Subject: kick-off, small humanoid research robot

A university robotics group wants a small two-legged humanoid robot with arms, to test its own walking and carrying software. Other laboratories have asked for the same machine, so we plan on five a year.

The researchers command joint torques from an outside computer, 1,000 times a second, over a cable. The robot must give way when it is pushed, and its legs must swing fast.

What it has to do:
- Walk at 0.6 m/s with 2.5 kg in a storage bin held between its hands. The bin is about 228 mm wide where they hold it.
- Step over an 80 mm obstacle.
- Push on the floor with up to 250 N through either foot.
- Weigh 16.6 kg ready for a demonstration, with clothes, cameras and empty bin, so that one person can lift it.
- Stand no taller than 1.1 m, camera included.

What it has to fit:
- The group's battery pack: 21.6 V, 4.2 Ah, 135 x 46 x 72 mm, 0.68 kg, changed without tools.
- A tracking camera on the front, 108 x 24.5 x 12.5 mm, with two M3 holes 50 mm apart, and an action camera on top, on its usual finger mount with an M5 screw.
- A toddler's jersey and shoes 180 mm long, worn at public demonstrations.
- An overhead gantry with a strap, which stays on during tests.

It works indoors, in the dry. One stop button on the robot and one in the operator's hand must each cut power to every joint.

Aim for 30,000 euros a robot in parts and shop time. We are a small precision machine shop. There is no money for moulds or dies, and one fitter builds each robot by hand.

**Design reasoning**

**What one foot and two hands ask of the joints**

At the target mass the loaded robot weighs (16.6 + 2.5) x 9.81 = 187 N, so 250 N on one foot leaves a third for dynamics. I size the legs at 250 N.

Stepping over things means walking crouched. With thigh and calf of 220 mm and the hip 308 mm above the ankle, the knee stands 157 mm off the line of force: 250 N x 0.157 m = 39 Nm. With the foot 100 mm ahead, that grows to 250 x 0.192 = 48 Nm. The other peaks are lower:
- Ankle, force at the shoe's tip: 250 x 0.103 = 26 Nm.
- Hip pitch, force at the ankle, 100 mm ahead: 25 Nm.
- Hip roll, force at the shoe's outer edge: 250 x (0.043 + 0.034) = 19 Nm.
- Hip yaw, 125 N of friction 104 mm off the axis, with the foot 100 mm ahead: 13 Nm.
- Shoulder pitch, 13.1 N a hand with the bin's own weight, at 360 mm: 4.7 Nm plus the arm's weight. Elbow: 2.6 Nm.
- Shoulder yaw, squeezing the bin with 27 N a hand (friction 0.5): 9.7 Nm at full reach.

**One drive, sixteen times**

Every joint except the knee fits under about 30 Nm, so one module can serve them all. That makes 80 a year, and the price aim favours one set of fixtures and spares over three sizes.

A strain-wave gear would be compact, but it costs more, and its friction would call for a torque sensor before the joint could yield. I choose a flat outer-rotor motor with a single planetary stage inside the stator. With 11 and 89 teeth the ratio is 1 + 89/11 = 9.1. The motor's 3.7 Nm peak becomes about 33.5 Nm at 21 rad/s, and current is a fair measure of torque. The module is 92 mm across and 44 mm long. A crossed-roller bearing, 40 x 56 x 8 mm, carries the output, so the next link needs no bearing of its own at hip or shoulder. I estimate 11 Nm continuous.

Each leg gets five joints: hip yaw, roll and pitch, knee, and ankle pitch. A sixth, for ankle roll, would put another module of about 0.6 kg low on each leg. Without it the foot can't tilt to a side slope, which I accept on a laboratory floor.

**Weight kept near the hip**

An ankle module at the ankle would add 0.6 x 0.44² = 0.116 kg m² about the hip. Placed on the hip pitch axis it adds almost nothing there. The knee module sits 97 mm below the hip, not at the knee: 0.006 against 0.029 kg m².

**A knee that needs more than the module gives**

The knee wants up to 48 Nm and the module gives 33.5. A toothed belt on 22 and 34 teeth raises that to 51.8 Nm and slows the knee to 13.6 rad/s. A 160 mm step at 0.6 m/s takes 0.27 s, in which the knee turns about 67° when it clears the obstacle, or 4.4 rad/s on average, so speed is to spare.

At 5 mm pitch the small pulley's pitch radius is 17.5 mm, and the pull is 33.5 / 0.0175 = 1.91 kN. I allow 65 N per mm of width, so the belt is 30 mm wide and bears 1.95 kN. Overhung, the drive pulley would tip under that pull, so its free end runs in a 35 x 44 x 5 bearing in the outer thigh plate. Two eccentric cams on the idler's axle push it off a spacer to tension the belt.

**An ankle worked from the hip**

A 46 mm crank, an upper rod, a pair of rockers on the knee shaft and a lower rod pinned to the heel form two parallelograms, so the ratio is 1:1. A second belt down the leg would need its own tensioner and more width. The lower rod is loaded most with the ankle at -30°, where its 55 mm arm counts for 25.8 mm: 33.5 / 0.0258 = 1.3 kN. In the tapped end of an 8 mm rod (31 mm²) that is 42 MPa.

Steel sleeves stop the crank when knee less ankle reaches 23° or 103°. The price is that, with the foot flat, the thigh always stands at least 23° off upright.

**Plates for legs, a frame for the trunk**

Milled or moulded limb shells would cost too much for ten legs a year. Laser-cut 7075 plates in pairs, on turned spacers, need no tooling. Thigh plates are 4 mm thick and 40 mm apart. Calf plates are 3 mm thick and 18 mm apart, with two slight bends that set their heads 31 mm apart round the belt pulley. At the slotted waist the pair's section modulus is about 1,057 mm³, so the full 51.8 Nm gives 49 MPa.

In the trunk the yaw axes are 94 mm apart, which leaves 2 mm between modules. Milled end plates carry the modules, and 3 mm chest and back plates with two side frames join them. The battery slides in from the left. Covers, battery bay, camera mast and shoe fillers are printed in nylon powder, as five sets a year can't pay for a mould.

**Arms that squeeze**

Three joints an arm are enough to hold a bin between two rubber balls of 40 mm. The arm planes are 268 mm apart, so the balls leave 228 mm between them, the width of the bin. The elbow module sits at the shoulder, and a push rod in the hollow upper arm moves the forearm. One hand alone can't grasp anything.

**Power, leads and stopping**

The pack feeds one 70 A relay through a 60 A fuse. The button on the back and the hand-held one lie in series with the relay's coil and with the precharge, so either cuts all sixteen drives, unless the relay has welded shut. A second relay in series, which isn't in the model yet, is to cover that. Before each start, with the rail charged and both relays open, the control board must then read the voltage between them. A weld in either would make that point live, and then the board closes neither. Brakes would add mass to every joint. Without them the robot folds when stopped, and the gantry strap catches it.

Each module has its own lead from the power board, so no plug carries another module's current. Across hips and shoulders the leads hang in service loops of 170 to 340 mm, tied at both ends. No lead runs below the knee.

**Building and mending it**

1. Build and test the modules, then fit four of them to the end plates, plug the leads into the power board and close the trunk frame.
2. Add the yaw brackets with their roll modules, the hip brackets with the pitch modules, and the inner thighs.
3. Stack calf, foot and belt outward on the knee shaft, and close the thigh with its outer plate.
4. Fit covers and cameras, plug the leads into the limbs' modules, the elbows' just before the arms go on, zero the joints in a set pose on the gantry, and dress the robot.

The belt runs between the two calf plates, so a belt change means taking off the outer rocker and the outer plates of thigh, foot and calf. That is slow work, and I accept it.

**Check against the brief**

- Torque commands at 1 kHz, yielding to a push, and a fast leg swing: to be tested.
- 0.6 m/s with 2.5 kg: missed on long walks, as the knee overheats; short ones are to be tested. Peak torques suffice with the force near the ankle, but heat is the weak spot. The knee holds about 11 x 34/22 = 17 Nm continuously. At the estimated real mass and with the payload, standing on one leg with the foot under the hip takes 18 Nm at its tallest and 33 Nm in the crouch. Borne half the time, 33 Nm heats the knee like a steady 33 / √2 = 23 Nm, so its module must shed nearly twice the heat, by fins or a fan that add weight.
- 80 mm obstacle: met in reach. The foot lifts 95 mm with the hip at 56°, the knee at 122° and the ankle at 66°, all within travel.
- 250 N a foot: missed, as the belt has too little in hand for shocks. The joints have the torque on paper with the force near the ankle, but the knee's 51.8 Nm is only 8% above the 48 Nm it needs, before losses in gears and belt, which must be measured before release. With the force at the shoe's tip, the knee needs no more, as the rods carry the foot's moment past it, but the hip would need 250 x 0.203 = 51 Nm with the foot 100 mm ahead. It can't give that, so the controller must keep the force near the ankle there. The belt has only 2% in hand at peak torque, and its maker's rating must be confirmed. A torn belt drops the robot, so to allow for shocks it must bear 1.5 x 1.91 = 2.9 kN; at 65 N per mm that takes a 45 mm belt and a thigh 15 mm wider, as larger pulleys would foul the ankle's rods. Pulleys, calf heads, crank, shafts and leads have to be laid out anew for that width, and the leg then load-tested.
- 16.6 kg: missed. I estimate 19.1 kg, to be weighed. With the payload that is 212 N, which cuts the foot's reserve to 18%. To lose 2.5 kg, arms and hip yaw, eight joints that need at most 13 Nm, must get a smaller module, 2.5 / 8 = 0.31 kg lighter, at the price of more fixtures and spares. It needs a higher gear ratio, as squeezing the bin takes up to 9.7 Nm without a rest, and at the hip the present output bearing, which carries the leg; what this and the knee's changes add must come off plates and brackets.
- 1.1 m: met, 966 mm at the tallest flat-footed stance, with the calves upright.
- Battery, cameras, shoes and bin: met by their seats and spacing; the pack has 0.3 mm of play a side and latches by hand. The jersey is to be tried on.
- Gantry: the strap has an M6 eye bolt in the top end plate; its hold in a fall is to be tested.
- Indoors, in the dry: met; the trunk is vented, not sealed.
- Two stops: not met yet. Either button opens the one relay specified, but a relay that welds shut would defeat both, so a second, worked by the same buttons, must go in series with it, and the robot must test both before each start, or the first weld would stay hidden. The hand-held button comes with each robot and plugs into a socket in the back. It is latching and normally closed, so a pulled plug stops the robot too. The robot collapses when either acts, so the strap must stay on at demonstrations too, and onlookers stand clear.
- 30,000 euros: not costed. The single module, laser-cut plates, printed covers and bought shoes and hands serve it; the second, smaller module works against it.

The model that follows doesn't have the second relay and its weld test, the knee's cooling, the wider belt and thigh, the smaller module or the lighter plates and brackets; all of them hold up its release.

design.py (build123d, millimetres) builds the pieces and their assembly, and ends with product, the parts list, where each made piece names the folder of its shop programs. Its other words: bodies: what moves as one, the first standing still; joins: how the copies of a body hold; joints: a tree, each at 0 in the pose drawn; loops: pins that close a linkage; couples: gears, screws, belts and cables; cables: drawn only; order: each copy with the way it comes from, and how far; show: about six seconds of the product at work; bends: pressed aside as the other moves; carries: the load of its use; yearly: how many are made in a year; spec: the ratings, loads, sizes and flows of such a product; drives: what moves each axis; tools: tool points with their payload; balances: it walks, flies, swims or balances. Part 1 of 4:

FILE: design.py
"""A small research humanoid: two five-joint plate legs and two three-joint arms on sixteen like joint modules.
x is the robot's left, y points backward, z up. Flat leg and arm pieces are drawn with X backward, Y up and Z across the robot."""
from collections import defaultdict
from math import acos, asin, atan2, copysign, cos, degrees, hypot, pi, radians, sin, sqrt

from build123d import *


# ---- Axes
THIGH = CALF = 220
UPPER_ARM = FOREARM = 200
YAW_X = 47                                          # hip and shoulder yaw axes, from the middle
ROLL_OUT, PITCH_BACK, HIP_DROP = 15, 13.5, 73       # where roll and pitch axes cross, from the yaw axis at the trunk's end
LEG_PLANE, ARM_PLANE = 43, 87                       # a limb's middle plane, from the roll or the yaw axis
SIDES = {"left": 1, "right": -1}
POSE = {"left": {"hip yaw": -19, "hip roll": 0, "hip pitch": 42, "knee": 91, "ankle": 49, "shoulder yaw": -3, "shoulder pitch": -9, "elbow": 88},
        "right": {"hip yaw": -23, "hip roll": -8, "hip pitch": 16, "knee": 109, "ankle": 74, "shoulder yaw": -3, "shoulder pitch": 2, "elbow": 102}}
# Each joint's own travel. The controller also keeps the limbs apart, and knee less ankle between the stops of the ankle's crank.
RANGE = {"hip yaw": (-45, 45), "hip roll": (-30, 30), "hip pitch": (-20, 110), "knee": (0, 135), "ankle": (-30, 85),
         "shoulder yaw": (-30, 30), "shoulder pitch": (-120, 75), "elbow": (52, 154)}

# ---- Screws: all that have no lock nut go in with medium thread locker
PITCH = {2: 0.4, 2.5: 0.45, 3: 0.5, 4: 0.7, 5: 0.8, 6: 1, 8: 1.25}
CLEAR = {2: 2.2, 2.5: 2.7, 3: 3.4, 4: 4.3, 5: 5.3}
PIN_D, PIN_HOLE = 5, 5.1                            # a 12.9 screw whose plain shank is a rod's pin
SUNK = 2.24                                         # ISO 10642 head, times the thread
SEAT = 0.008                                        # a ball bearing's interference in its seat
LEAD = 0.3                                          # lead-in chamfer

# ---- Joint module: z = 0 is its mounting face, the output points to +z, the plugs to +y
MOTOR_D, MOTOR_L, GEAR_RATIO = 92, 44, 9.1
PEAK_NM, RATED_NM, SPEED = 33.5, 11, 1203           # at the output, 21 rad/s; the rated torque is an estimate
FACE_D, MOUNT_PCD, PILOT_D, PILOT_H = 72, 64, 52, 1.5
RIM_D, RIM_FRONT = 91.5, -4.2                       # the bright rim ahead of the barrel
OUT, OUT_D, OUT_PCD, SPIGOT_D, SPIGOT_H = 5, 44, 22, 12, 2
DOWEL_D, DOWEL_R, DOWEL_H = 4, 12.5, 3              # the planet pins stand out of the flange as dowels
ROLLER_ID, ROLLER_OD, ROLLER_FRONT, ROLLER_BACK = 40, 56, -1.5, -9.5    # sealed crossed-roller bearing, 5.9 kN static, up to 0.12 under width
NIP, FLANGE_BACK = 0.03, -9.3                       # each presser ring is faced to stand so proud of its own module, and the flange is short, so that screws clamp both rings
GEAR_MODULE, SUN_TEETH, RING_TEETH = 0.5, 11, 89
PLANET_STEPS = (0, 33, -33)                         # a planet meshes only at whole steps of 360 / (sun + ring teeth) degrees
RING_OD, GEAR_FRONT, GEAR_BACK, GEAR_ROOM, CARRIER_D, CARRIER_POST_R = 52, -11, -20, 50, 43, 16.5
RING_LUG_D, RING_LUG_R, RING_LUG_BACK = 6, 24, -16  # three round keys on the ring gear
STATOR_ID, STATOR_OD, STACK_FRONT, STACK_BACK, SLOTS, POLES = 56, 75, -16.5, -26.5, 36, 42
HUB_GRIP, PIN_GRIP = 0.04, 0.02                     # interference of the rotor's hub, and of a ground pin or ring
ROTOR_ID, ROTOR_OD, ROTOR_SEAT, ROTOR_BACK = 76, 82, 79.6, -30.4
SHAFT_D, SHAFT_END, HUB_FRONT, HUB_BOSS_D, HUB_FLOOR = 8, -29.6, -24.4, 16, 1.6    # the sun's shank in the rotor's hub
SUN_FLATS, JAW_GAP, JAW_FRONT = 9, 9.03, -22.8      # two jaws on the hub drive the sun by two flats on its collar
JOURNAL_D, JOURNAL_END, REAR_BEARING_OD, REAR_BEARING_Z = 15, -34.6, 24, -35.6     # 6802 bearing
MAGNET_D, MAGNET_H = 6, 2.5                         # encoder magnet, in aluminium and 2.5 from any steel
BARREL_ID, BARREL_FRONT, BARREL_BACK, HOUSING_BACK = 88, -8.5, -42.6, -14.5
WEB_WINDOWS, HUB_WINDOWS = (15.5, 43.5, 4, 5, 4.5, 45), (13, 35, 6, 6, 3.5, 30)    # inner and outer radius, count, spoke, corner, first spoke
DUCT_WINDOW = 40.5                                  # the window at the lead duct ends short of it
COIL_ROOM, RIM_BOSS = (29.7, 42.6, 8.4), 3.2        # inner and outer radius, depth; the bosses of the rim screws and of the duct stand in it
WEB_FRONT, WEB_BACK, BOARD_Z, BOARD_BAY = -31, -36.2, -36.6, 82         # the barrel's spoked web
DUCT_R, DUCT_W, DUCT_T, DUCT_WALL, DUCT_FRONT, DUCT_PLAY = 43.3, 9.4, 2.9, 0.85, -11.5, 0.15    # it takes the phase leads past the rotor
RADIAL_Z, RIM_SCREWS, COVER_PCD, COVER_DISH = -11.8, 8, 86, (22, 0.4)
GRIP_Z, GRIP_ANGLES = -39.6, (30, 150, 270)         # M3 holes by which a cup or a guard holds the barrel
PCB, DRIVER_D, DRIVER_SCREW_R, DRIVER_SCREW_ANGLES = 1.6, 78, 37, (45, 225)
PLUG_R, SOCKET_H, PLUG_H, PLUG_EXIT, BUS_PLUG_X, PLUG_PINS = 21, 10.7, 15.3, (4.4, 12.7), 10.5, (-2.5, 2.5)    # XT30; its lead leaves so far forward and so high
BOOT_W, BOOT_END, TIE_R, TIE_W, TIE_T = 7, 38, 33, 2.5, 0.8             # the lead's boot, and the tie that straps it to the cover
TIE_HEAD = (3.5, 4.4, 4)                            # the tie's lock: out from the band, across it and along it
PASSING = {"hip pitch": ("knee", "ankle"), "knee": ("ankle",)}          # the leads that a module's tie also holds, on top of its boot
PLUG_WINDOW = (23, 11, 60)                          # the cover's curved slot: radius, width, angle
SERVICE_R, PHASE_R, PHASE_APART, PHASE_D = 21, 35.5, 11, 2
STOP_SLEEVE_D, STOP_SLEEVE_L = 9, 8                 # on a module's mounting screw, where a crank's ear meets it

# ---- Hip
BRACKET_REACH, BRACKET_BASE, BRACKET_BOSS, BRACKET_RING, BRACKET_FACE, BRACKET_HALF = 59, 8.5, 4, 44, 14, 18
MOUNT_T = 4                                         # a plate that a module is screwed to
YAW_HUB, YAW_T, YAW_HALF, YAW_FLOOR = 7, 8, 31, 9
ROLL_T, ROLL_BACK, ROLL_SCREWS, ROLL_DOWELS = 6, -44.5, (-25, 0, 25), (-12.5, 12.5)
LIP_DROP, LIP_SCREWS = 23, [(7.5, -18), (22.5, -18)]    # the top plate's lip behind the roll plate, and the second row of screws
GUSSET_T, GUSSET_TOP_Y, GUSSET_FRONT_Z = 3, (-33, -20), (-13, -25)

# ---- Leg: u is measured outward from the leg's middle plane
THIGH_T, CALF_T, CALF_GAP = 4, 3, 18
THIGH_GAP, KNEE_GAP = 40, 31
CALF_BENDS, CALF_BEND_R = (46, 132), 20             # below the knee; between them each calf plate runs in to the calf's own width
KNEE_MOTOR = 97                                     # below the hip
WINDOW_SEAT = [(0, -95, 24), (-7, -128, 7), (7, -128, 7)]    # the lower half of the outer thigh plate's window
THIGH_SUNK_SPACERS = [(0, 50), (-36, -48), (54, -49)]
THIGH_SPACERS = THIGH_SUNK_SPACERS + [(-24, -162), (0, -183)]
IDLER_SLOTS, IDLER_TRAVEL, IDLER_D, IDLER_W, AXLE_D = [(-9, -149), (9, -149), (-9, -170), (9, -170)], 4, 28, KNEE_GAP, 8
AXLE_SHOULDER, AXLE_L, CAM_THROW, CAM_TAIL, CAM_LAND = 10, THIGH_GAP - 0.6, 2.6, 24, (11, 0.5)    # two cams on the axle push the idler off a spacer
CRANK_STOPS, ELBOW_STOPS = (23, 103), (51, 155)     # knee less ankle, and elbow, where the cranks meet their stop sleeves
CALF_SPACERS, CALF_HALF, CALF_HEAD, CALF_SLOT = [(-9.5, -140), (9.5, -140)], 17, 30, (33, 122, 15)
CALF_HOLES = [(0, -162), (0, -190)]
SPACER_D, SPACER_THREAD, SLEEVE_D, COLLAR_D = 7, 12, 8, 13
BELT_PITCH, BELT_W, BELT_BACK, PITCH_LINE = 5, 30, 1.88, 0.57           # GT 5M, carbon cord, 400 long with the idler at the middle of its slots
DRIVE_TEETH, KNEE_TEETH = 22, 34
GROOVE_D, GROOVE_IN, TIP_R = 3.1, 0.42, 0.5         # GT 5M groove, 1.97 deep
PULLEY_FLANGE_D, PULLEY_FOOT, PULLEY_W, PULLEY_LAND_D, PULLEY_DISC_T, KNEE_PCD = 42, 4, BELT_W + 1, 28, 1.5, 38
PULLEY_HOLLOW = 14                                  # the drive pulley's lightening bore
OUTBOARD_ID, OUTBOARD_OD, OUTBOARD_W = 35, 44, 5    # a 6707 bearing, on 35 k5 and in 44 K6, carries the pulley's free end in the outer thigh plate
DISC_SPIGOT, DISC_SHOULDER, DISC_RECESS = 15, 37, 31
OUTBOARD_LIP, OUTBOARD_RELIEF = (41, 1), (52, 2.5)  # diameter and depth of each
KNEE_HOLES, KNEE_SCREW_COUNT, KNEE_THREAD = (18, 10), 6, 9    # radius and size of the knee pulley's lightening holes; the M3 screws between them
KNEE_EYE = 25.2                                     # a calf plate's head sits round its bearing's flange
PIVOT_D, PIVOT_OD, PIVOT_W, PIVOT_FLANGE, SHIM = 10, 22, 6, 1.5, 1      # F6900 bearings at knee, rockers and ankle; at the knee a plain 6900 backs each
BOND_PLAY, PIVOT_FLOAT = 0.04, 0.2                  # the calf's bearings slide in their seats until the nut is tight, and are bonded there
CRANK, CRANK_ANGLE, HEEL_ARM, HEEL_ANGLE = 46, 60, 55, -32              # the two parallelograms, with the foot flat
CRANK_HUB_D, CRANK_RELIEF, CRANK_WINDOW, CHEEK_T, WASHER_T = 36, 2, (28, 14), 3, 1
ROD_D, ROD_START, BALL_D, BALL_W, ROD_END_REACH = 8, 22, 11.1, 8, 33    # SA5 rod ends
ROCKER_T = FOOT_T = 3
FOOT_DROP, TOE, HEEL = 40, (-88, -35), (59, -35)
FOOT_SPACERS = [TOE, HEEL, (-35, -15), (-14, -23), (24, -21)]
SOLE_BOTTOM, SOLE_TOP, SHOE_TOE, SHOE_HEEL, SHOE_HALF, SHOE_WALL, TOE_SPRING = -55, -37, -103, 76, 34, 3, 11
FILLER_CHEEK, INSTEP_END, HEEL_START, ROD_SLIT = 3, -40, 53.5, 12
FILLER_SKIN, FILLER_RIB, TOE_CAP_END = 2.5, 3, -80  # behind the toe cap the filler is hollow, with a rib on each foot plate

# ---- Arm
CUP_D, CUP_BASE, CUP_SEAT, CUP_H, CUP_NOTCH = 98, 4, 10, 18, (17, 17)    # the notch's width, and its start from the axis
SHELL_INNER, SHELL_OUTER, SHELL_WALL, SHELL_SKIN, SHELL_EDGE, SHELL_MOUTH, SHELL_BOSS = 14, 13, 2.5, 2.5, 2, -166, 4
SHELL_SCREWS = [(0, 36.5), (-33, 15), (-33, -15), (6.3, -103), (6.3, -150), (33.8, -70)]
CHEEK_TOP, CHEEK_H = -156, 1.5                      # the outer shell is thicker at the elbow
ELBOW_CRANK, ELBOW_LEVER_ANGLE, ELBOW_CRANK_T, PUSH_ROD_T, ELBOW_POST = 25, 103, 6, 5, 120
ELBOW_PIN_D, ELBOW_PIN_L, ELBOW_PIN_GRIP, ELBOW_PLAY = 7.98, 28, 0.03, 0.2
ELBOW_OD, ELBOW_BUSH_L, ELBOW_FLANGE, ELBOW_LAND = 10, 5.5, 1, 15       # a flanged wrapped bush 08055 takes a 10 H7 seat and an 8 f7 pin
BUSH_D, ROD_PIN_D = 8, 5.98                         # a wrapped bush 0605 takes an 8 H7 eye and a 6 f7 pin
FOREARM_T, FOREARM_EDGE, FOREARM_HUB, FORK_W, FORK_FLOOR = 16, 3, 12, 5.8, -2
FOREARM_ARCS = [(-70, -18, -60), (226, -135, 250), (-14.7, -176, 6), (238.6, -135, -250)]    # throat, bow, tip and belly
HAND_ROWS = [(156, 17, 7.6, 9.2), (166, 15, 9, 10.3), (176, 11.5, 12, 12.8), (185, 6, 16, 16.3), (193, 1.7, 19, 19), (200, 0, 20, 20)]    # along, bow, half depth, half width
HAND_D = 40

# ---- Trunk: z = 0 is its middle
TRUNK_W, TRUNK_D, TRUNK_H, FRONT_R, BACK_R, COVER_T, COVER_SPLIT = 194, 114, 248, 25, 28, 3, 26
END_T, END_RELIEF, MODULE_ROOM, END_SCREWS_X, FRAME_T, FRAME_HALF = 8, 35, 78, (-62, -28, 28, 62), 3, 69
SIDE_X, SIDE_T, SIDE_HALF, SIDE_BAR, SIDE_RAIL_Z = 64, 6, 71, 8, -24    # the frames that brace chest plate against back plate
COVER_SCREWS, COVER_CROSS = [(x, z) for x in (-46, 46) for z in (-103, 103)], (14, 28, 6.5, 0.8)    # the recess round each: width, height, arm, depth
HARNESS_HOLES, HARNESS_D, BUNDLE_D, EYE_Y = [(-15, 42.5), (15, 42.5)], 4.5, 9.7, 41    # one module's lead, and three together
BELLY_PORTS, GROMMET_D = [(-40, -66), (40, -66)], 12    # an XT30 plug passes once the grommet is out
GROMMET_BARB, NECK_L, NECK_WALL = 2.5, 4, 0.7       # behind its barb each grommet has a neck for a tie
BATTERY_X, BATTERY_Y, BATTERY_Z, BAY_WALL = (-38, 97), (-28, 18), (-14, 58), 2.2
LATCH_X, LATCH_Y, TONGUE_ROOT, BAY_END = (72, 80), (-14, 4), 50, 83
FINGER_ROOM = (22, 13, 2)                           # width, height and wall of the recess at each latch tongue
KEY_Z, KEY_W, KEY_H, KEY_END = 50, 4, 2.5, 76       # the pack's groove, so that it goes in one way up only
CONTACTS, BLADE = {"plus": (3, 36), "minus": (-13, 36)}, (9, 1.2, 9.5)  # the blades' length, thickness and width
BAY_SCREWS, BAY_FLANGE = [(x, z) for x in (-30, 53) for z in (-22, 66)], 5
STANDOFF_D, STANDOFF_L, POWER_BOARD, CONTROL_BOARD, BOARD_EDGE = 4.2, 6, (120, 82, -31), (120, 56, 40), 5    # width, height, middle
OUTLET_PITCH, BUS_BEHIND = 11.8, 11                 # each outlet has its fuse and its bus socket behind it
OUTLET_ROWS = [(-20, 180, ("hip pitch", "knee", "ankle", "hip yaw", "hip roll")), (36, 0, ("shoulder pitch", "elbow", "shoulder yaw"))]    # y, turn, names from the middle outward
PORTS = {"plus": (-53.5, 24), "minus": (-53.5, 13), "stop": (-5, -36), "pendant": (5, -36), "link": (45.5, 19), "control link": (37, -22), "ethernet": (-8, 21)}
PANEL = {"stop": (16, -102), "pendant": (12, -81), "usb": (16, 79.5), "ethernet": (20, 103)}    # thread and height of what sits in the back plate
MAST_SCREWS, MAST_FOOT = [(x, z) for x in (-22, 22) for z in (88, 108)], (62, 80, 5)    # width, lower edge, thickness
HEAD_W, HEAD_Z, HEAD_Y, PRONG_Z, PRONG_Y = 88, (192, 228), (-74, -56), 236, -66
ACTION_CAMERA = (66, 24, 46)
TRACKER, TRACKER_Z, TRACKER_HOLES, HOLDER_SCREWS = (108, 12.5, 24.5), -18, 50, [(-50, -41), (50, -41)]
TRACKER_PORT = (62, -18)
JERSEY_ROWS = [(-128, 111, -64, 68), (-90, 111, -68, 69), (-50, 109, -82, 68), (-5, 105, -84, 66), (40, 101.5, -81, 64.3), (85, 106, -78, 67.5), (130, 112, -78, 74),
               (165, 112, -79, 77), (192, 112, -80, 75), (211, 111, -77, 68), (224, 110, -60, 54), (232, 108, -38, 36), (236, 104, -14, 14)]    # height, half width, front, back; at the waist it lies on the trunk's back corners
SLEEVE_ROWS = [(-104, 66, 142, 39, 18), (-78, 66, 140, 42, 15), (-52, 64, 134, 48, 9), (-28, 54, 125, 56, 4), (-6, 46, 118, 60, 1), (13, 44, 113, 58, 0), (28, 44, 109, 50, 0), (39, 44, 105, 38, 0),
               (45, 44, 100, 24, 0), (48, 47, 91, 9, 0)]    # height, x inside and outside, half depth, shift backward
SLEEVE_HEM = ((60, -102), (150, -50))
CLOTH, ARMHOLE = 1.2, (62, 48.8)
BIN_TOP, BIN_BOTTOM, BIN_RIM, BIN_TILT, BIN_BACK = (117, 101, 36), (107, 76, -78), 12, 17, 6

# ---- Worked out
COVER_IN = TRUNK_D / 2 - COVER_T
FRAME_IN = COVER_IN - FRAME_T
SUN_D = GEAR_MODULE * SUN_TEETH
DRIVE_R, KNEE_R = (teeth * BELT_PITCH / (2 * pi) - PITCH_LINE for teeth in (DRIVE_TEETH, KNEE_TEETH))
BELT_RATIO = KNEE_TEETH / DRIVE_TEETH
THIGH_U, CALF_U, KNEE_U = THIGH_GAP / 2, CALF_GAP / 2, KNEE_GAP / 2
CALF_SET = KNEE_U - CALF_U
PIVOT_U = CALF_U + CALF_T + PIVOT_FLOAT + PIVOT_FLANGE    # outer face of the calf's bearings at the ankle
KNEE_PIVOT_U = KNEE_U + PIVOT_FLOAT + PIVOT_FLANGE        # and at the knee, where they sit in the pulley
KNEE_SPACER_U = KNEE_PIVOT_U - 2 * PIVOT_W
FOOT_U = PIVOT_U + SHIM
ROCKER_U = THIGH_U + THIGH_T + SHIM + PIVOT_FLANGE
KNEE_STACK = 2 * (THIGH_U + THIGH_T + SHIM + PIVOT_W)
ANKLE_STACK = 2 * (FOOT_U + FOOT_T)
DISC_H = THIGH_GAP + 2 * THIGH_T - OUT - PULLEY_FOOT - PULLEY_W    # the disc and its bearing end flush with the outer thigh plate
OUTBOARD_Z = DISC_H - OUTBOARD_W
ELBOW_W = FOREARM_T + 2 * ELBOW_FLANGE + ELBOW_PLAY
CRANK_FACE_U = THIGH_U + THIGH_T - OUT
CRANK_GAP = BALL_W + 2 * WASHER_T
CRANK_H = CRANK_FACE_U + CRANK_GAP / 2
CRANK_POST = CRANK_ANGLE - sum(CRANK_STOPS) / 2 + 90    # the two stop sleeves stand square to the middle of the crank's swing
OUTLETS = {name: ((k + 0.5) * OUTLET_PITCH, y, turn) for y, turn, names in OUTLET_ROWS for k, name in enumerate(names)}


def polar(radius, angle, centre=(0, 0)):
    return (centre[0] + radius * cos(radians(angle)), centre[1] + radius * sin(radians(angle)))


def ring_of(radius, count, start=0, centre=(0, 0)):
    return [polar(radius, start + 360 * k / count, centre) for k in range(count)]


CRANK_PIN, HEEL_PIN = polar(CRANK, CRANK_ANGLE), polar(HEEL_ARM, HEEL_ANGLE)
OUT_SCREWS, CARRIER_POSTS, RING_LUGS = ring_of(OUT_PCD / 2, 6), ring_of(CARRIER_POST_R, 3, 30), ring_of(RING_LUG_R, 3, 90)
DOWELS = [polar(DOWEL_R, 90 + 360 * step / (SUN_TEETH + RING_TEETH)) for step in PLANET_STEPS]
MOUNT_SCREWS = ring_of(MOUNT_PCD / 2, 6)
PHASE_PADS = [polar(PHASE_R, k * PHASE_APART) for k in (-1, 0, 1)]
KNEE_SCREWS = ring_of(KNEE_PCD / 2, KNEE_SCREW_COUNT)
LOW, HIGH = (Align.CENTER, Align.CENTER, Align.MIN), (Align.CENTER, Align.CENTER, Align.MAX)


# ---- Sketches and features that many pieces share
def tangents(circles):
    """The straight runs of a band laid anticlockwise round circles (x, y, r); it passes inside those with a negative r."""
    runs = []
    for (x0, y0, r0), (x1, y1, r1) in zip(circles, circles[1:] + circles[:1]):
        normal = degrees(atan2(y1 - y0, x1 - x0) - acos((r0 - r1) / hypot(x1 - x0, y1 - y0)))
        runs.append((polar(r0, normal, (x0, y0)), polar(r1, normal, (x1, y1))))
    return runs


def wrap(*circles):
    """The face inside that band."""
    runs = tangents(list(circles))
    with BuildSketch() as shape:
        with BuildLine():
            for (start, end), (following, _) in zip(runs, runs[1:] + runs[:1]):
                Line(start, end)
                TangentArc(end, following, tangent=Vector(end) - Vector(start))
        make_face()
    return shape.sketch


def chamfered(profile):
    """Corner points (r, z) of a turned profile; a third number breaks that corner."""
    points = []
    for k, corner in enumerate(profile):
        here = Vector(corner[:2])
        sides = [Vector(profile[(k + step) % len(profile)][:2]) for step in (-1, 1)]
        points += [here + (side - here).normalized() * corner[2] for side in sides] if len(corner) > 2 else [here]
    return [(p.X, p.Y) for p in points]


def half_section(profile):
    with BuildSketch(Plane.XZ) as section:
        Polygon(*chamfered(profile), align=None)
    return section.sketch


def tube_profile(outside, bore, length, edge=0.2):
    return [(bore / 2, 0), (outside / 2, 0, edge), (outside / 2, length, edge), (bore / 2, length)]


def box(x, y, z, mode=Mode.ADD):
    """A block between two limits on each axis."""
    with Locations((min(x), min(y), min(z))):
        Box(*(abs(b - a) for a, b in (x, y, z)), align=Align.MIN, mode=mode)


def drill(face, points, d, depth, mouth=0):
    """Holes into a face (a plane whose z points out of the piece, or the height of a top face), with a 90 degree mouth."""
    with Locations(face if isinstance(face, Plane) else Plane.XY.offset(face)), Locations(*points):
        Cylinder(d / 2, depth, align=HIGH, mode=Mode.SUBTRACT)
        if mouth:
            Cone(d / 2, mouth / 2, (mouth - d) / 2, align=HIGH, mode=Mode.SUBTRACT)


def tap(face, points, d, depth):
    """Blind tapped holes, drilled two pitches deeper than the thread."""
    drill(face, points, d, depth)
    drill(face, points, round(d - PITCH[d], 1), depth + 2 * PITCH[d])


def underside(z=0):
    """The face that looks down at height z, with the same y as the piece and x turned round."""
    return Plane((0, 0, z), x_dir=(-1, 0, 0), z_dir=(0, 0, -1))


def radial(radius, angle, z):
    return Plane((*polar(radius, angle), z), x_dir=(0, 0, 1), z_dir=(*polar(1, angle), 0))


def output_seat(face, thickness, screws=OUT_SCREWS, blind=True):
    """What a piece needs to sit on a module's output: spigot bore, dowel holes and screw holes."""
    drill(face, [(0, 0)], SPIGOT_D + 0.02, SPIGOT_H + 0.5 if blind else thickness, SPIGOT_D + 2 * LEAD if blind else 0)
    drill(face, DOWELS, DOWEL_D + 0.05, DOWEL_H + 0.5 if blind else thickness)
    drill(face, screws, CLEAR[4], thickness)


def seat(thickness, points, d, ends=(1, -1), bottom=0):
    """Close holes through a plate, with a lead-in at its top (1) and at its underside (-1)."""
    if 1 in ends:
        drill(bottom + thickness, points, d, thickness, d + 2 * LEAD)
    if -1 in ends:
        drill(underside(bottom), [(-x, y) for x, y in points], d, thickness, d + 2 * LEAD)


def eared_crank(length, tip, post, past, ear=4):
    """A crank along +y, with an ear on each side whose flank meets a stop sleeve that stands post degrees from its arm."""
    hub, sleeve = CRANK_HUB_D / 2, STOP_SLEEVE_D / 2
    normal = post + degrees(acos((hub + sleeve) / (MOUNT_PCD / 2)))
    along, beside = polar(past, normal - 90, polar(-sleeve - ear, normal, polar(MOUNT_PCD / 2, post)))
    return wrap((0, 0, hub), (beside, along, ear), (0, length, tip), (-beside, along, ear))


def oval(plane, half_x, half_y, fullness=2.0, count=24):
    """A smooth closed section: an ellipse at fullness 2, squarer above."""
    turns = [2 * pi * k / count for k in range(count)]
    reach = [(abs(cos(t)) ** fullness + abs(sin(t)) ** fullness) ** (-1 / fullness) for t in turns]
    points = [plane.from_local_coords((half_x * r * cos(t), half_y * r * sin(t))) for t, r in zip(turns, reach)]
    return Face(Wire([Edge.make_spline(points, periodic=True, parameters=list(range(count + 1)))]))


# ---- Joint module
ROLLER_SEAT = ROLLER_OD - PIN_GRIP
HOUSING_PROFILE = [(ROLLER_SEAT / 2, 0, LEAD), (FACE_D / 2, 0, LEAD), (FACE_D / 2, -2.5), (38.5, RIM_FRONT), (RIM_D / 2, RIM_FRONT, 0.6), (RIM_D / 2, BARREL_FRONT),
                   (BARREL_ID / 2 - 0.04, BARREL_FRONT), (BARREL_ID / 2 - 0.04, HOUSING_BACK, LEAD), (COIL_ROOM[0], HOUSING_BACK), (COIL_ROOM[0], STACK_FRONT), (STATOR_ID / 2 - 0.02, STACK_FRONT),
                   (STATOR_ID / 2 - 0.02, STACK_BACK, LEAD), (GEAR_ROOM / 2, STACK_BACK, LEAD), (GEAR_ROOM / 2, GEAR_BACK), (RING_OD / 2 + 0.02, GEAR_BACK), (RING_OD / 2 + 0.02, ROLLER_BACK, LEAD), (ROLLER_SEAT / 2, ROLLER_BACK)]
PRESSER_PROFILE = [(OUT_D / 2 + 0.2, PILOT_H, LEAD), (PILOT_D / 2 - 0.02, PILOT_H, LEAD), (PILOT_D / 2 - 0.02, NIP), (ROLLER_OD / 2, NIP), (ROLLER_OD / 2, ROLLER_FRONT, LEAD),
                   (GEAR_ROOM / 2, ROLLER_FRONT), (GEAR_ROOM / 2, ROLLER_FRONT + 0.3), (OUT_D / 2 + 0.2, ROLLER_FRONT + 0.3)]
BARREL_PROFILE = [(BARREL_ID / 2, BARREL_FRONT, LEAD), (MOTOR_D / 2, BARREL_FRONT, LEAD), (MOTOR_D / 2, BARREL_BACK, LEAD), (BOARD_BAY / 2, BARREL_BACK, LEAD), (BOARD_BAY / 2, BOARD_Z), (34.5, BOARD_Z), (34.5, WEB_BACK),
                  (REAR_BEARING_OD / 2 - 1, WEB_BACK), (REAR_BEARING_OD / 2 - 1, REAR_BEARING_Z), ((REAR_BEARING_OD - SEAT) / 2, REAR_BEARING_Z), ((REAR_BEARING_OD - SEAT) / 2, WEB_FRONT, LEAD), (BARREL_ID / 2, WEB_FRONT)]
FLANGE_PROFILE = [(0, OUT + SPIGOT_H), (SPIGOT_D / 2 - 0.01, OUT + SPIGOT_H, LEAD), (SPIGOT_D / 2 - 0.01, OUT), (OUT_D / 2, OUT, 0.5), (OUT_D / 2, ROLLER_FRONT), (ROLLER_ID / 2 + SEAT / 2, ROLLER_FRONT),
                  (ROLLER_ID / 2 + SEAT / 2, FLANGE_BACK, LEAD), (4.5 - SEAT / 2, FLANGE_BACK, LEAD), (4.5 - SEAT / 2, FLANGE_BACK + 4), (3.5, FLANGE_BACK + 4), (3.5, OUT - 1), (0, OUT - 1)]
HUB_VENT, MAGNET_SEAT = 3, MAGNET_D + 0.05
HUB_PROFILE = [((SHAFT_D - HUB_GRIP) / 2, HUB_FRONT, LEAD), (SUN_FLATS / 2, HUB_FRONT), (SUN_FLATS / 2, JAW_FRONT), (HUB_BOSS_D / 2, JAW_FRONT, LEAD),
               (HUB_BOSS_D / 2, STACK_BACK), (ROTOR_SEAT / 2 - 0.03, STACK_BACK, LEAD), (ROTOR_SEAT / 2 - 0.03, ROTOR_BACK),
               (JOURNAL_D / 2 + 1, ROTOR_BACK), (JOURNAL_D / 2 + 1, REAR_BEARING_Z + 5), ((JOURNAL_D + SEAT) / 2, REAR_BEARING_Z + 5), ((JOURNAL_D + SEAT) / 2, JOURNAL_END, LEAD), (MAGNET_SEAT / 2, JOURNAL_END),
               (MAGNET_SEAT / 2, JOURNAL_END + MAGNET_H), (HUB_VENT / 2, JOURNAL_END + MAGNET_H), (HUB_VENT / 2, SHAFT_END - 0.2), ((SHAFT_D - HUB_GRIP) / 2, SHAFT_END - 0.2)]
TIE_HOLES = [(s * (BOOT_W + TIE_T) / 2, TIE_R) for s in (-1, 1)]
RIM_ANGLES = [360 * (k + 0.5) / RIM_SCREWS for k in range(RIM_SCREWS)]
COVER_HOLES = [polar(COVER_PCD / 2, a) for a in RIM_ANGLES]
DRIVER_HOLES = [polar(DRIVER_SCREW_R, a) for a in DRIVER_SCREW_ANGLES]


def spoke_windows(inner, outer, count, spoke, corner, start):
    with BuildSketch() as windows:
        Circle(outer)
        Circle(inner, mode=Mode.SUBTRACT)
        with PolarLocations(outer / 2, count, start):
            Rectangle(outer + 2, spoke, mode=Mode.SUBTRACT)
        fillet(windows.vertices().filter_by(lambda v: abs(v.Y) > 0.01), corner)
    return windows.sketch


def web_windows():
    inner, _, *spokes = WEB_WINDOWS
    return [*spoke_windows(*WEB_WINDOWS).faces().sort_by(Axis.X)[:-1], spoke_windows(inner, DUCT_WINDOW, *spokes).faces().sort_by(Axis.X)[-1]]


def coil_room():
    inner, outer, _ = COIL_ROOM
    with BuildSketch() as room:
        Circle(outer)
        with PolarLocations(BARREL_ID / 2, RIM_SCREWS, RIM_ANGLES[0]):
            Circle(RIM_BOSS, mode=Mode.SUBTRACT)
        with Locations((DUCT_R, 0)):
            SlotCenterToCenter(DUCT_W + 1, 2 * RIM_BOSS, rotation=90, mode=Mode.SUBTRACT)
        fillet(room.vertices().filter_by(lambda v: abs(v.Y) > 0.01 and hypot(v.X, v.Y) > outer - 0.01), 4.5)
        Circle(inner, mode=Mode.SUBTRACT)
    return room.sketch


def duct_way(start, width):
    """A milled way for the lead duct, from a radius out to the duct's back."""
    end = DUCT_R + DUCT_T / 2 + DUCT_PLAY
    with BuildSketch() as notch:
        with Locations(((start + end) / 2, 0)):
            RectangleRounded(end - start, width, 2.6)
    return notch.sketch


def duct_section(play=0):
    with BuildSketch() as section:
        with Locations((DUCT_R, 0)):
            SlotOverall(DUCT_W + 2 * play, DUCT_T + 2 * play, rotation=90)
    return section.sketch


def duct_notch():
    with BuildSketch() as notch:
        with Locations((DUCT_R, 0)):
            RectangleRounded(12, DUCT_W + 0.1, 2.6)
    return notch.sketch


DUCT_GROOVE, LEAD_ROOM = (37, DUCT_W + 1.8), (36, DUCT_W + 3.6)


def make_motor_housing():
    with BuildPart() as housing:
        revolve(half_section(HOUSING_PROFILE), Axis.Z)
        extrude(Pos(0, 0, HOUSING_BACK) * coil_room(), amount=COIL_ROOM[2], mode=Mode.SUBTRACT)    # room for the coil ends
        extrude(Pos(0, 0, HOUSING_BACK) * duct_notch(), amount=BARREL_FRONT - HOUSING_BACK, mode=Mode.SUBTRACT)
        drill(ROLLER_BACK, RING_LUGS, RING_LUG_D + 0.06, ROLLER_BACK - RING_LUG_BACK + 0.3)
        drill(0, MOUNT_SCREWS, 4, 8)
        for angle in RIM_ANGLES:
            drill(radial(BARREL_ID / 2, angle, RADIAL_Z), [(0, 0)], 2, 4)
    return housing.part


def make_presser_ring():
    """The module's pilot. The link that is screwed to the module presses it on the output bearing; its bore is a gap seal round the flange."""
    with BuildPart() as ring:
        revolve(half_section(PRESSER_PROFILE), Axis.Z)
    return ring.part


def make_lead_duct():    # a channel that keeps the phase leads in the barrel's groove
    inside, way = DUCT_R - DUCT_T / 2, 1.7 * PHASE_D
    with BuildPart() as duct:
        extrude(Pos(0, 0, WEB_BACK) * duct_section(), amount=HOUSING_BACK - WEB_BACK)
        box((inside, DUCT_R + 0.3), (-DUCT_W / 2, DUCT_W / 2), (HOUSING_BACK, DUCT_FRONT))
        for s in (-1, 1):    # two cheeks, bonded into the housing's notch
            box((DUCT_R - RIM_BOSS, DUCT_R + 0.3), (s * way, s * DUCT_W / 2), (HOUSING_BACK, BARREL_FRONT))
        box((inside + DUCT_WALL, 50), (-way, way), (WEB_BACK, 0), Mode.SUBTRACT)
        box((DUCT_R + 0.9, 50), (-DUCT_W, DUCT_W), (WEB_BACK, 0), Mode.SUBTRACT)
    return duct.part


def make_motor_barrel():
    with BuildPart() as barrel:
        revolve(half_section(BARREL_PROFILE), Axis.Z)
        extrude(Pos(0, 0, WEB_FRONT) * Sketch(web_windows()), amount=BOARD_Z - WEB_FRONT, mode=Mode.SUBTRACT)
        extrude(Pos(0, 0, WEB_FRONT) * duct_way(*DUCT_GROOVE), amount=BARREL_FRONT - WEB_FRONT, mode=Mode.SUBTRACT)
        extrude(Pos(0, 0, WEB_FRONT) * duct_section(DUCT_PLAY), amount=BOARD_Z - WEB_FRONT, mode=Mode.SUBTRACT)
        extrude(Pos(0, 0, BOARD_Z) * duct_way(*LEAD_ROOM), amount=BARREL_BACK - BOARD_Z, mode=Mode.SUBTRACT)
        tap(underside(BARREL_BACK), COVER_HOLES, 2, 4.5)
        drill(BOARD_Z + 6, DRIVER_HOLES, 2, 6)
        for angle in RIM_ANGLES:
            drill(radial(MOTOR_D / 2, angle, RADIAL_Z), [(0, 0)], CLEAR[2], 2.5, 2 * SUNK)
        for angle in GRIP_ANGLES:
            drill(radial(MOTOR_D / 2, angle, GRIP_Z), [(0, 0)], 3, 6.3)
    return barrel.part


def make_motor_cover():
    with BuildPart() as cover:
        with BuildSketch(Plane.XY.offset(-MOTOR_L)):
            Circle(MOTOR_D / 2)
        extrude(amount=MOTOR_L + BARREL_BACK)
        with BuildSketch(Plane.XY.offset(BARREL_BACK)):
            Circle(BOARD_BAY / 2 - 0.05)
            Circle(BOARD_BAY / 2 - 2, mode=Mode.SUBTRACT)
        extrude(amount=0.6)
        with BuildSketch(Plane.XY.offset(-MOTOR_L)):
            SlotArc(CenterArc((0, 0), PLUG_WINDOW[0], 90 - PLUG_WINDOW[2] / 2, PLUG_WINDOW[2], mode=Mode.PRIVATE), PLUG_WINDOW[1])
            with Locations(polar(SERVICE_R, 205)):
                RectangleRounded(7, 7, 2.4, rotation=205)
            with Locations((0, -SERVICE_R)):
                RectangleRounded(13, 7, 2.4)
        extrude(amount=2, mode=Mode.SUBTRACT)
        drill(BARREL_BACK, COVER_HOLES, CLEAR[2], 2)
        drill(BARREL_BACK, TIE_HOLES, 3, 2)
        drill(underside(-MOTOR_L), [(0, 0)], *COVER_DISH)
    return cover.part


def make_output_flange():
    with BuildPart() as flange:
        revolve(half_section(FLANGE_PROFILE), Axis.Z)
        drill(OUT, OUT_SCREWS, 4, OUT - FLANGE_BACK)
        drill(OUT, DOWELS, DOWEL_D - PIN_GRIP, OUT - FLANGE_BACK)
        drill(OUT, CARRIER_POSTS, CLEAR[3], OUT - FLANGE_BACK, 3 * SUNK + 0.4)    # heads just under the face
    return flange.part


def jaw_gap():
    with BuildSketch() as gap:
        RectangleRounded(HUB_BOSS_D + 8, JAW_GAP, 3.5)
    return gap.sketch


def make_rotor_hub():    # its own journal carries the rear bearing and the encoder magnet
    with BuildPart() as hub:
        revolve(half_section(HUB_PROFILE), Axis.Z)
        with BuildSketch(Plane.XY.offset(ROTOR_BACK + HUB_FLOOR)):
            Circle(ROTOR_ID / 2)
            Circle(HUB_BOSS_D / 2, mode=Mode.SUBTRACT)
        extrude(amount=STACK_BACK - ROTOR_BACK - HUB_FLOOR, mode=Mode.SUBTRACT)
        extrude(Pos(0, 0, ROTOR_BACK) * spoke_windows(*HUB_WINDOWS), amount=HUB_FLOOR, mode=Mode.SUBTRACT)
        extrude(Pos(0, 0, HUB_FRONT) * jaw_gap(), amount=JAW_FRONT - HUB_FRONT, mode=Mode.SUBTRACT)
    return hub.part


def make_driver_board():
    with BuildPart() as board:
        Cylinder(DRIVER_D / 2, PCB, align=LOW)
        drill(PCB, [(-x, y) for x, y in DRIVER_HOLES], CLEAR[2], PCB)
        drill(PCB, [(-x, y) for x, y in PHASE_PADS], 2.15, PCB)
        drill(PCB, [(x, PLUG_R) for x in PLUG_PINS], 1.8, PCB)
    return board.part


def make_stator():
    with BuildPart() as stator:
        with BuildSketch(Plane.XY.offset(STACK_BACK)):
            Circle(STATOR_OD / 2)
            with PolarLocations(STATOR_OD / 2, SLOTS, 180 / SLOTS):
                Rectangle(14, 1.2, mode=Mode.SUBTRACT)
            Circle(STATOR_ID / 2, mode=Mode.SUBTRACT)
        extrude(amount=STACK_FRONT - STACK_BACK)
        with Locations((0, 0, (STACK_FRONT + STACK_BACK) / 2 + 0.1)), PolarLocations(33.2, SLOTS):
            Box(5.8, 4, 13.6)
    return stator.part


def make_rotor_ring():
    iron = ROTOR_SEAT / 2 - 0.2
    with BuildPart() as rotor:
        revolve(half_section([(iron, STACK_FRONT), (ROTOR_OD / 2, STACK_FRONT, LEAD), (ROTOR_OD / 2, ROTOR_BACK), (ROTOR_SEAT / 2, ROTOR_BACK), (ROTOR_SEAT / 2, STACK_BACK), (iron, STACK_BACK)]), Axis.Z)
        with Locations((0, 0, STACK_BACK)), PolarLocations(ROTOR_ID / 2 + 1, POLES):
            Box(2, 4.6, STACK_FRONT - STACK_BACK, align=LOW)
    return rotor.part


def make_sun_shaft():
    with BuildPart() as sun:
        revolve(half_section([(0, FLANGE_BACK + 4), (2, FLANGE_BACK + 4, LEAD), (2, FLANGE_BACK), (SUN_D / 2, FLANGE_BACK), (SUN_D / 2, GEAR_BACK - 1), (6, GEAR_BACK - 1), (6, HUB_FRONT), (SHAFT_D / 2, HUB_FRONT),
                              (SHAFT_D / 2, SHAFT_END, LEAD), (0, SHAFT_END)]), Axis.Z)
        for s in (-1, 1):
            box((-SHAFT_D, SHAFT_D), (s * SUN_FLATS / 2, s * SHAFT_D), (HUB_FRONT, JAW_FRONT + 0.2), Mode.SUBTRACT)
    return sun.part


def make_ring_gear():    # drawn at its pitch circle
    inside, front = GEAR_MODULE * RING_TEETH / 2 + 0.1, ROLLER_BACK - 0.05
    with BuildPart() as ring:
        revolve(half_section([(0, front), (RING_OD / 2, front), (RING_OD / 2, GEAR_BACK, LEAD), (0, GEAR_BACK)]), Axis.Z)
        with Locations((0, 0, front)), Locations(*RING_LUGS):
            Cylinder(RING_LUG_D / 2, front - RING_LUG_BACK, align=HIGH)
        drill(front, [(0, 0)], 2 * inside, front - GEAR_BACK)
        drill(front, [(0, 0)], GEAR_ROOM - 1, front - GEAR_FRONT)
    return ring.part


def make_planet_carrier():
    """Three planets on needle rollers between two plates. The front plate passes the ring's teeth; the rear one has a shield that keeps the grease in"""
    with BuildPart() as carrier:
        with BuildSketch(Plane.XY.offset(GEAR_FRONT)):
            Circle(CARRIER_D / 2)
            Circle(5.5, mode=Mode.SUBTRACT)
        extrude(amount=ROLLER_BACK - GEAR_FRONT)
        revolve(half_section([(6.3, GEAR_BACK), (19.5, GEAR_BACK), (19.5, GEAR_BACK - 2), (GEAR_ROOM / 2 - 0.3, GEAR_BACK - 2), (GEAR_ROOM / 2 - 0.3, GEAR_BACK - 2.3), (6.3, GEAR_BACK - 2.3)]), Axis.Z)
        with Locations((0, 0, GEAR_BACK)), Locations(*CARRIER_POSTS):
            Cylinder(2.9, GEAR_FRONT - GEAR_BACK, align=LOW)
        with Locations((0, 0, GEAR_BACK + 0.4)), Locations(*DOWELS):
            Cylinder(DOWEL_R - SUN_D / 2 - 0.1, GEAR_FRONT - GEAR_BACK - 0.8, align=LOW)
        with Locations((0, 0, GEAR_BACK)), Locations(*DOWELS):
            Cylinder(DOWEL_D / 2, OUT + DOWEL_H - GEAR_BACK, align=LOW)
        chamfer(carrier.edges().group_by(Axis.Z)[-1], LEAD)
        drill(ROLLER_BACK, CARRIER_POSTS, 3, 8)
    return carrier.part


def make_roller_ring(outer):
    way, middle, race = (1 if outer else -1), (ROLLER_FRONT + ROLLER_BACK) / 2, (ROLLER_ID + ROLLER_OD) / 4
    seat, face = (ROLLER_OD if outer else ROLLER_ID) / 2, race + way * 0.03
    with BuildPart() as ring:
        revolve(half_section([(seat, ROLLER_FRONT, 0.15), (seat, ROLLER_BACK, 0.15), (face, ROLLER_BACK), (face, middle - 1.2), (face + 1.2, middle), (face, middle + 1.2), (face, ROLLER_FRONT)]), Axis.Z)
    return ring.part


def make_power_plug():    # XT30 socket, drawn in one with its right-angle plug; only the socket is soldered to the board
    with BuildPart() as plug:
        with BuildSketch():
            RectangleRounded(10.2, 5.2, 1.5)
        extrude(amount=SOCKET_H)
        with BuildSketch(Plane.XY.offset(SOCKET_H - 0.5)):
            with Locations((0, PLUG_EXIT[0] - 3.6)):
                RectangleRounded(11, 7.2, 1.5)
        extrude(amount=PLUG_H - SOCKET_H + 0.5)
    return plug.part


COVER_ABOVE = MOTOR_L + BOARD_Z - PCB               # the cover's outside, over the driver board
BOOT_TOP = PLUG_H + 0.2


def on_boot(count):
    """Where so many leads lie side by side on a boot's round top."""
    places = [((count - 1) / 2 - k) * HARNESS_D for k in range(count)]
    return [(x, BOOT_TOP - BOOT_W / 2 + sqrt(((BOOT_W + HARNESS_D) / 2) ** 2 - x ** 2)) for x in places]


def boot_section(below, grow=0, passing=0):
    """Seen along the lead, with y up from the driver board; it takes in the leads that pass on top."""
    crown, leads = (0, BOOT_TOP - BOOT_W / 2, BOOT_W / 2 + grow), [(*at, HARNESS_D / 2 + grow) for at in on_boot(passing)]
    top = ([crown], [crown, *leads, crown], leads)[passing]
    return wrap(*top, (0.5 - BOOT_W / 2, below + 0.5, 0.5 + grow), (BOOT_W / 2 - 0.5, below + 0.5, 0.5 + grow))


def make_plug_boot():
    """Moulded on the lead behind the plug; it stands on the cover."""
    start = Plane.XZ.offset(-PLUG_EXIT[0])
    with BuildPart() as boot:
        extrude(start * boot_section(COVER_ABOVE), amount=PLUG_R + PLUG_EXIT[0] - BOOT_END)
        drill(start, [(0, PLUG_EXIT[1])], HARNESS_D, BOOT_END)
    return boot.part

def make_cable_tie(passing=0):    # round the boot and the leads that pass it, and through the cover
    under = BOARD_Z - PCB - BARREL_BACK
    with BuildPart() as tie:
        with BuildSketch(Plane.XZ):
            add(boot_section(under - 0.15, TIE_T, passing))
            add(boot_section(under - 0.15, 0, passing), mode=Mode.SUBTRACT)
        extrude(amount=TIE_W / 2, both=True)
        with Locations((BOOT_W / 2 + 0.1, 0, COVER_ABOVE + 0.5)):
            Box(*TIE_HEAD, align=(Align.MIN, Align.CENTER, Align.MIN))
    return tie.part


def make_bus_plug():    # JST PH socket, likewise in one with its plug
    with BuildPart() as plug:
        with BuildSketch():
            RectangleRounded(6, 5, 0.5)
        extrude(amount=6)
        with BuildSketch(Plane.XY.offset(6)):
            RectangleRounded(6.6, 5.6, 0.8)
        extrude(amount=2.5)
    return plug.part


# ---- Hip
def make_yaw_top_plate():
    """z = 0 lies on the yaw output; the plate hangs below it, and its lip backs the roll plate."""
    middle = -YAW_HUB - YAW_T / 2
    front = Plane((0, ROLL_BACK, middle), x_dir=(1, 0, 0), z_dir=(0, -1, 0))
    with BuildPart() as plate:
        with BuildSketch(Plane.XY.offset(-YAW_HUB)):
            add(wrap((-YAW_HALF + 1, ROLL_BACK + 1, 1), (YAW_HALF - 1, ROLL_BACK + 1, 1), (YAW_HALF - 12, -12, 12), (0, 0, OUT_D / 2 + 2), (-YAW_HALF + 12, -12, 12)))
        extrude(amount=-YAW_T)
        with BuildSketch(Plane.XY.offset(middle)):
            with Locations((0, ROLL_BACK + YAW_T / 2)):
                RectangleRounded(2 * YAW_HALF - 6, YAW_T, 1)
        extrude(amount=-LIP_DROP)
        Cylinder(OUT_D / 2, YAW_HUB, align=HIGH)
        output_seat(0, YAW_HUB + YAW_T)
        drill(underside(-YAW_HUB - YAW_T), OUT_SCREWS, 8, YAW_HUB + YAW_T - YAW_FLOOR)
        tap(front, [(x, 0) for x in ROLL_SCREWS], 4, 9.5)
        drill(front, [(s * x, z) for x, z in LIP_SCREWS for s in SIDES.values()], 4, YAW_T)
        drill(front, [(x, 0) for x in ROLL_DOWELS], DOWEL_D - PIN_GRIP, 10, DOWEL_D + 2 * LEAD)
        for side in SIDES.values():
            tap(Plane((side * YAW_HALF, 0, middle), x_dir=(0, side, 0), z_dir=(side, 0, 0)), [(side * y, 0) for y in GUSSET_TOP_Y], 3, 6)
    return plate.part


ROLL_AXIS = (ROLL_OUT, -(HIP_DROP - (OUT - MOUNT_T) - YAW_HUB - YAW_T / 2))    # from the middle top screw


def make_roll_plate():
    top, (x, z) = YAW_T / 2, ROLL_AXIS
    with BuildPart() as plate:
        extrude(wrap((-YAW_HALF + 1, top - 1, 1), (-YAW_HALF + 25, z + 4, 25), (x, z, 37), (x + 8, z + 8, 36), (YAW_HALF + 26, 0, -25), (YAW_HALF - 2, top - 2, 2)), amount=ROLL_T)
        seat(ROLL_T, [ROLL_AXIS], PILOT_D)
        seat(ROLL_T, [(x, 0) for x in ROLL_DOWELS], DOWEL_D + 0.03)
        drill(ROLL_T, ring_of(MOUNT_PCD / 2, 6, 0, ROLL_AXIS) + [(x, 0) for x in ROLL_SCREWS] + LIP_SCREWS, CLEAR[4], ROLL_T)
        tap(Plane((-YAW_HALF, 0, ROLL_T / 2), x_dir=(0, 1, 0), z_dir=(-1, 0, 0)), [(z, 0) for z in GUSSET_FRONT_Z], 3, 6)
    return plate.part


GUSSET_HOLES = [(y, 0) for y in GUSSET_TOP_Y] + [(ROLL_BACK - ROLL_T / 2, z) for z in GUSSET_FRONT_Z]


def make_hip_gusset():
    with BuildPart() as gusset:
        extrude(wrap((ROLL_BACK - ROLL_T, 3, 2), (ROLL_BACK - ROLL_T / 2, GUSSET_FRONT_Z[1], 5), (GUSSET_TOP_Y[1], 0, 5)), amount=GUSSET_T)
        drill(GUSSET_T, GUSSET_HOLES, CLEAR[3], GUSSET_T)
    return gusset.part


BRACKET_SEAT = Plane((0, -BRACKET_REACH, 0), x_dir=(-1, 0, 0), z_dir=(0, -1, 0))


BRACKET_CIRCLES = [(-23, BRACKET_BOSS - BRACKET_REACH + 4, 4), (23, BRACKET_BOSS - BRACKET_REACH + 4, 4), (0, 0, BRACKET_RING)]


def bracket_room():
    """What is milled away behind the ring, for the module."""
    floor = BRACKET_BASE - BRACKET_REACH
    with BuildSketch() as room:
        add(wrap((-14, floor + 6.5, 6.5), (14, floor + 6.5, 6.5), (0, 0, MOTOR_D / 2 + 1)))
        with Locations((0, 9)):
            RectangleRounded(108, 88, 7)
    return room.sketch


def make_pitch_bracket():
    """The L-bracket of hips and shoulders: its base sits on one module's output, its ring carries the next module on z."""
    with BuildPart() as bracket:
        extrude(wrap(*BRACKET_CIRCLES), amount=BRACKET_HALF, both=True)
        extrude(Pos(0, 0, BRACKET_FACE) * bracket_room(), amount=-2 * BRACKET_HALF, mode=Mode.SUBTRACT)
        with BuildSketch(BRACKET_SEAT):
            Circle(BRACKET_HALF - 0.5)
        extrude(amount=-BRACKET_BOSS)
        output_seat(BRACKET_SEAT, BRACKET_BASE)
        seat(MOUNT_T, [(0, 0)], PILOT_D, [-1], BRACKET_FACE)
        drill(BRACKET_HALF, MOUNT_SCREWS, CLEAR[4], MOUNT_T, 4 * SUNK)
    return bracket.part


# ---- Thigh
def thigh_outline():
    top, _, rear = THIGH_SUNK_SPACERS
    return wrap((*top, 6), (0, 0, 41), (-6, -100, 39.5), (0, -THIGH, 20), (6, -100, 40), (66, -81, -20), (*rear, 5.3), (63, -19, -20), (0, 0, 41))


def thigh_holes():
    drill(THIGH_T, THIGH_SPACERS, CLEAR[4], THIGH_T)
    seat(THIGH_T, [(0, -THIGH)], PIVOT_D)
    with BuildSketch() as slots:
        with Locations(*IDLER_SLOTS):
            SlotCenterToCenter(IDLER_TRAVEL, CLEAR[4])
    extrude(slots.sketch, amount=THIGH_T, mode=Mode.SUBTRACT)


def make_inner_thigh_plate(side=1):
    with BuildPart() as plate:
        extrude(thigh_outline(), amount=THIGH_T)
        thigh_holes()
        output_seat(THIGH_T, THIGH_T, blind=False)
        seat(THIGH_T, [(0, -KNEE_MOTOR)], PILOT_D, [-1])
        drill(THIGH_T, ring_of(MOUNT_PCD / 2, 6, 30, (0, -KNEE_MOTOR)), CLEAR[4], THIGH_T)
        drill(underside(), [(-x, y) for x, y in THIGH_SUNK_SPACERS], CLEAR[4], THIGH_T, 4 * SUNK)
        if side < 0:
            mirror(about=Plane.XY.offset(THIGH_T / 2), mode=Mode.REPLACE)
    return plate.part


def thigh_window(inset=0):
    return wrap(*[(x, y, r - inset) for x, y, r in ((-16, -69, 7), *WINDOW_SEAT, WINDOW_SEAT[0], (16, -69, 7))])


def make_outer_thigh_plate():
    with BuildPart() as plate:
        extrude(thigh_outline(), amount=THIGH_T)
        extrude(thigh_window(), amount=THIGH_T, mode=Mode.SUBTRACT)
        thigh_holes()
        seat(THIGH_T, [(0, 0)], PILOT_D)
        drill(THIGH_T, ring_of(MOUNT_PCD / 2, 6, CRANK_POST), CLEAR[4], THIGH_T)
    return plate.part


def make_sleeve(outside, bore, length):
    with BuildPart() as sleeve:
        revolve(half_section(tube_profile(outside, bore, length)), Axis.Z)
    return sleeve.part


def spacer_thread(length):
    return min(SPACER_THREAD, (length - 1) / 2)


def make_spacer(outside, thread, length):
    """Drilled through and tapped from both ends."""
    with BuildPart() as spacer:
        revolve(half_section(tube_profile(outside, thread - PITCH[thread], length)), Axis.Z)
        for end in (length, underside()):
            drill(end, [(0, 0)], thread, spacer_thread(length))
    return spacer.part


SLEEVES = {"Thigh spacer": (SPACER_D, 4, THIGH_GAP), "Calf spacer": (SPACER_D, 4, CALF_GAP), "Foot spacer": (SPACER_D, 4, 2 * FOOT_U), "Stop sleeve": (STOP_SLEEVE_D, 4.1, STOP_SLEEVE_L),
           "Rocker sleeve": (SLEEVE_D, PIN_HOLE, ROCKER_U - BALL_W / 2), "Heel sleeve": (SLEEVE_D, PIN_HOLE, FOOT_U - BALL_W / 2),
           "Bearing spacer": (COLLAR_D, PIVOT_D + 0.1, 2 * (PIVOT_U - PIVOT_W)), "Knee collar": (COLLAR_D, PIVOT_D + 0.1, THIGH_U - KNEE_PIVOT_U),
           "Pulley spacer": (COLLAR_D, PIVOT_D + 0.1, 2 * KNEE_SPACER_U)}


def collared_profile(outside, bore, length, collar, width):
    start = (length - width) / 2
    return [(bore / 2, 0), (outside / 2, 0, LEAD), (outside / 2, start), (collar / 2, start), (collar / 2, start + width), (outside / 2, start + width), (outside / 2, length, LEAD), (bore / 2, length)]


PULLEY_SPACER_PROFILE = collared_profile(*SLEEVES["Pulley spacer"], PIVOT_OD - 0.5, 3)
AXLE_PROFILE = collared_profile(AXLE_D + SEAT, 4 - PITCH[4], AXLE_L, AXLE_SHOULDER, IDLER_W - 12)


def make_pulley_spacer():    # its collar keeps it centred in the knee pulley until the shaft comes
    with BuildPart() as spacer:
        revolve(half_section(PULLEY_SPACER_PROFILE), Axis.Z)
    return spacer.part


def make_idler_axle():    # shorter than the gap, so that its two screws clamp plates, cams and bearings on its shoulder
    with BuildPart() as axle:
        revolve(half_section(AXLE_PROFILE), Axis.Z)
        for end in (AXLE_L, underside()):
            drill(end, [(0, 0)], 4, SPACER_THREAD)
    return axle.part


CAM_BASE = Vector(THIGH_SPACERS[3]) - Vector(IDLER_SLOTS[0])    # from the idler's axle to the spacer that the cams bear on
CAM_T = THIGH_U - IDLER_W / 2


def make_tension_cam():
    """An eccentric that locks itself: 35 degrees either way at its tail move the idler through its slots.
    The belt is set to 960 N in each run, so that neither falls slack under the peak torque"""
    land, high = CAM_LAND
    with BuildPart() as cam:
        extrude(wrap((CAM_THROW, 0, hypot(CAM_BASE.length, CAM_THROW) - SPACER_D / 2), (-CAM_TAIL, 0, 3)), amount=CAM_T - high)
        Cylinder(land / 2, CAM_T, align=LOW)
        seat(CAM_T, [(0, 0)], AXLE_D + 0.05, [1])
        drill(CAM_T, [(6 - CAM_TAIL, 0)], CLEAR[4], CAM_T)    # for a hook
    return cam.part


def pulley_grooves(radius, teeth):
    return ring_of(radius - GROOVE_IN, teeth)


def tip_angle(radius):
    """From a groove's middle to the centre of the rounded tip on either side."""
    return degrees(asin((GROOVE_D / 2 + TIP_R + 0.02) / (radius - TIP_R)))


def pulley_teeth(radius, teeth):
    tip = tip_angle(radius)
    return wrap(*[(*polar(at, 360 * k / teeth + turn), r) for k in range(teeth)
                  for at, turn, r in ((radius - TIP_R, -tip, TIP_R), (radius - GROOVE_IN, 0, -GROOVE_D / 2), (radius - TIP_R, tip, TIP_R))])


def make_drive_pulley():
    with BuildPart() as pulley:
        Cylinder(PULLEY_FLANGE_D / 2, PULLEY_FOOT, align=LOW)
        extrude(Pos(0, 0, PULLEY_FOOT) * pulley_teeth(DRIVE_R, DRIVE_TEETH), amount=BELT_W)
        Cylinder(PULLEY_LAND_D / 2, PULLEY_FOOT + PULLEY_W, align=LOW)
        output_seat(underside(), PULLEY_FOOT + PULLEY_W, [(-x, y) for x, y in OUT_SCREWS[::2]])
        drill(PULLEY_FOOT + PULLEY_W, [(0, 0)], PULLEY_HOLLOW, BELT_W)
        drill(PULLEY_FOOT + PULLEY_W, [(0, 0)], DISC_SPIGOT, SPIGOT_H + 0.5, DISC_SPIGOT + 2 * LEAD)
        drill(PULLEY_FOOT + PULLEY_W, [(0, 0)], SPIGOT_D + 0.02, PULLEY_FOOT + PULLEY_W)    # open, so that both seats are cut from one side
    return pulley.part


DISC_PROFILE = [(0, -SPIGOT_H), (DISC_SPIGOT / 2 - 0.01, -SPIGOT_H, LEAD), (DISC_SPIGOT / 2 - 0.01, 0), (PULLEY_FLANGE_D / 2, 0, LEAD), (PULLEY_FLANGE_D / 2, PULLEY_DISC_T),
                (DISC_SHOULDER / 2, PULLEY_DISC_T), (DISC_SHOULDER / 2, OUTBOARD_Z), ((OUTBOARD_ID + SEAT) / 2, OUTBOARD_Z), ((OUTBOARD_ID + SEAT) / 2, DISC_H, LEAD),
                (DISC_RECESS / 2, DISC_H, LEAD), (DISC_RECESS / 2, PULLEY_DISC_T), (0, PULLEY_DISC_T)]


def make_pulley_disc():
    with BuildPart() as disc:
        revolve(half_section(DISC_PROFILE), Axis.Z)
        drill(PULLEY_DISC_T, OUT_SCREWS[::2], CLEAR[4], PULLEY_DISC_T)
    return disc.part
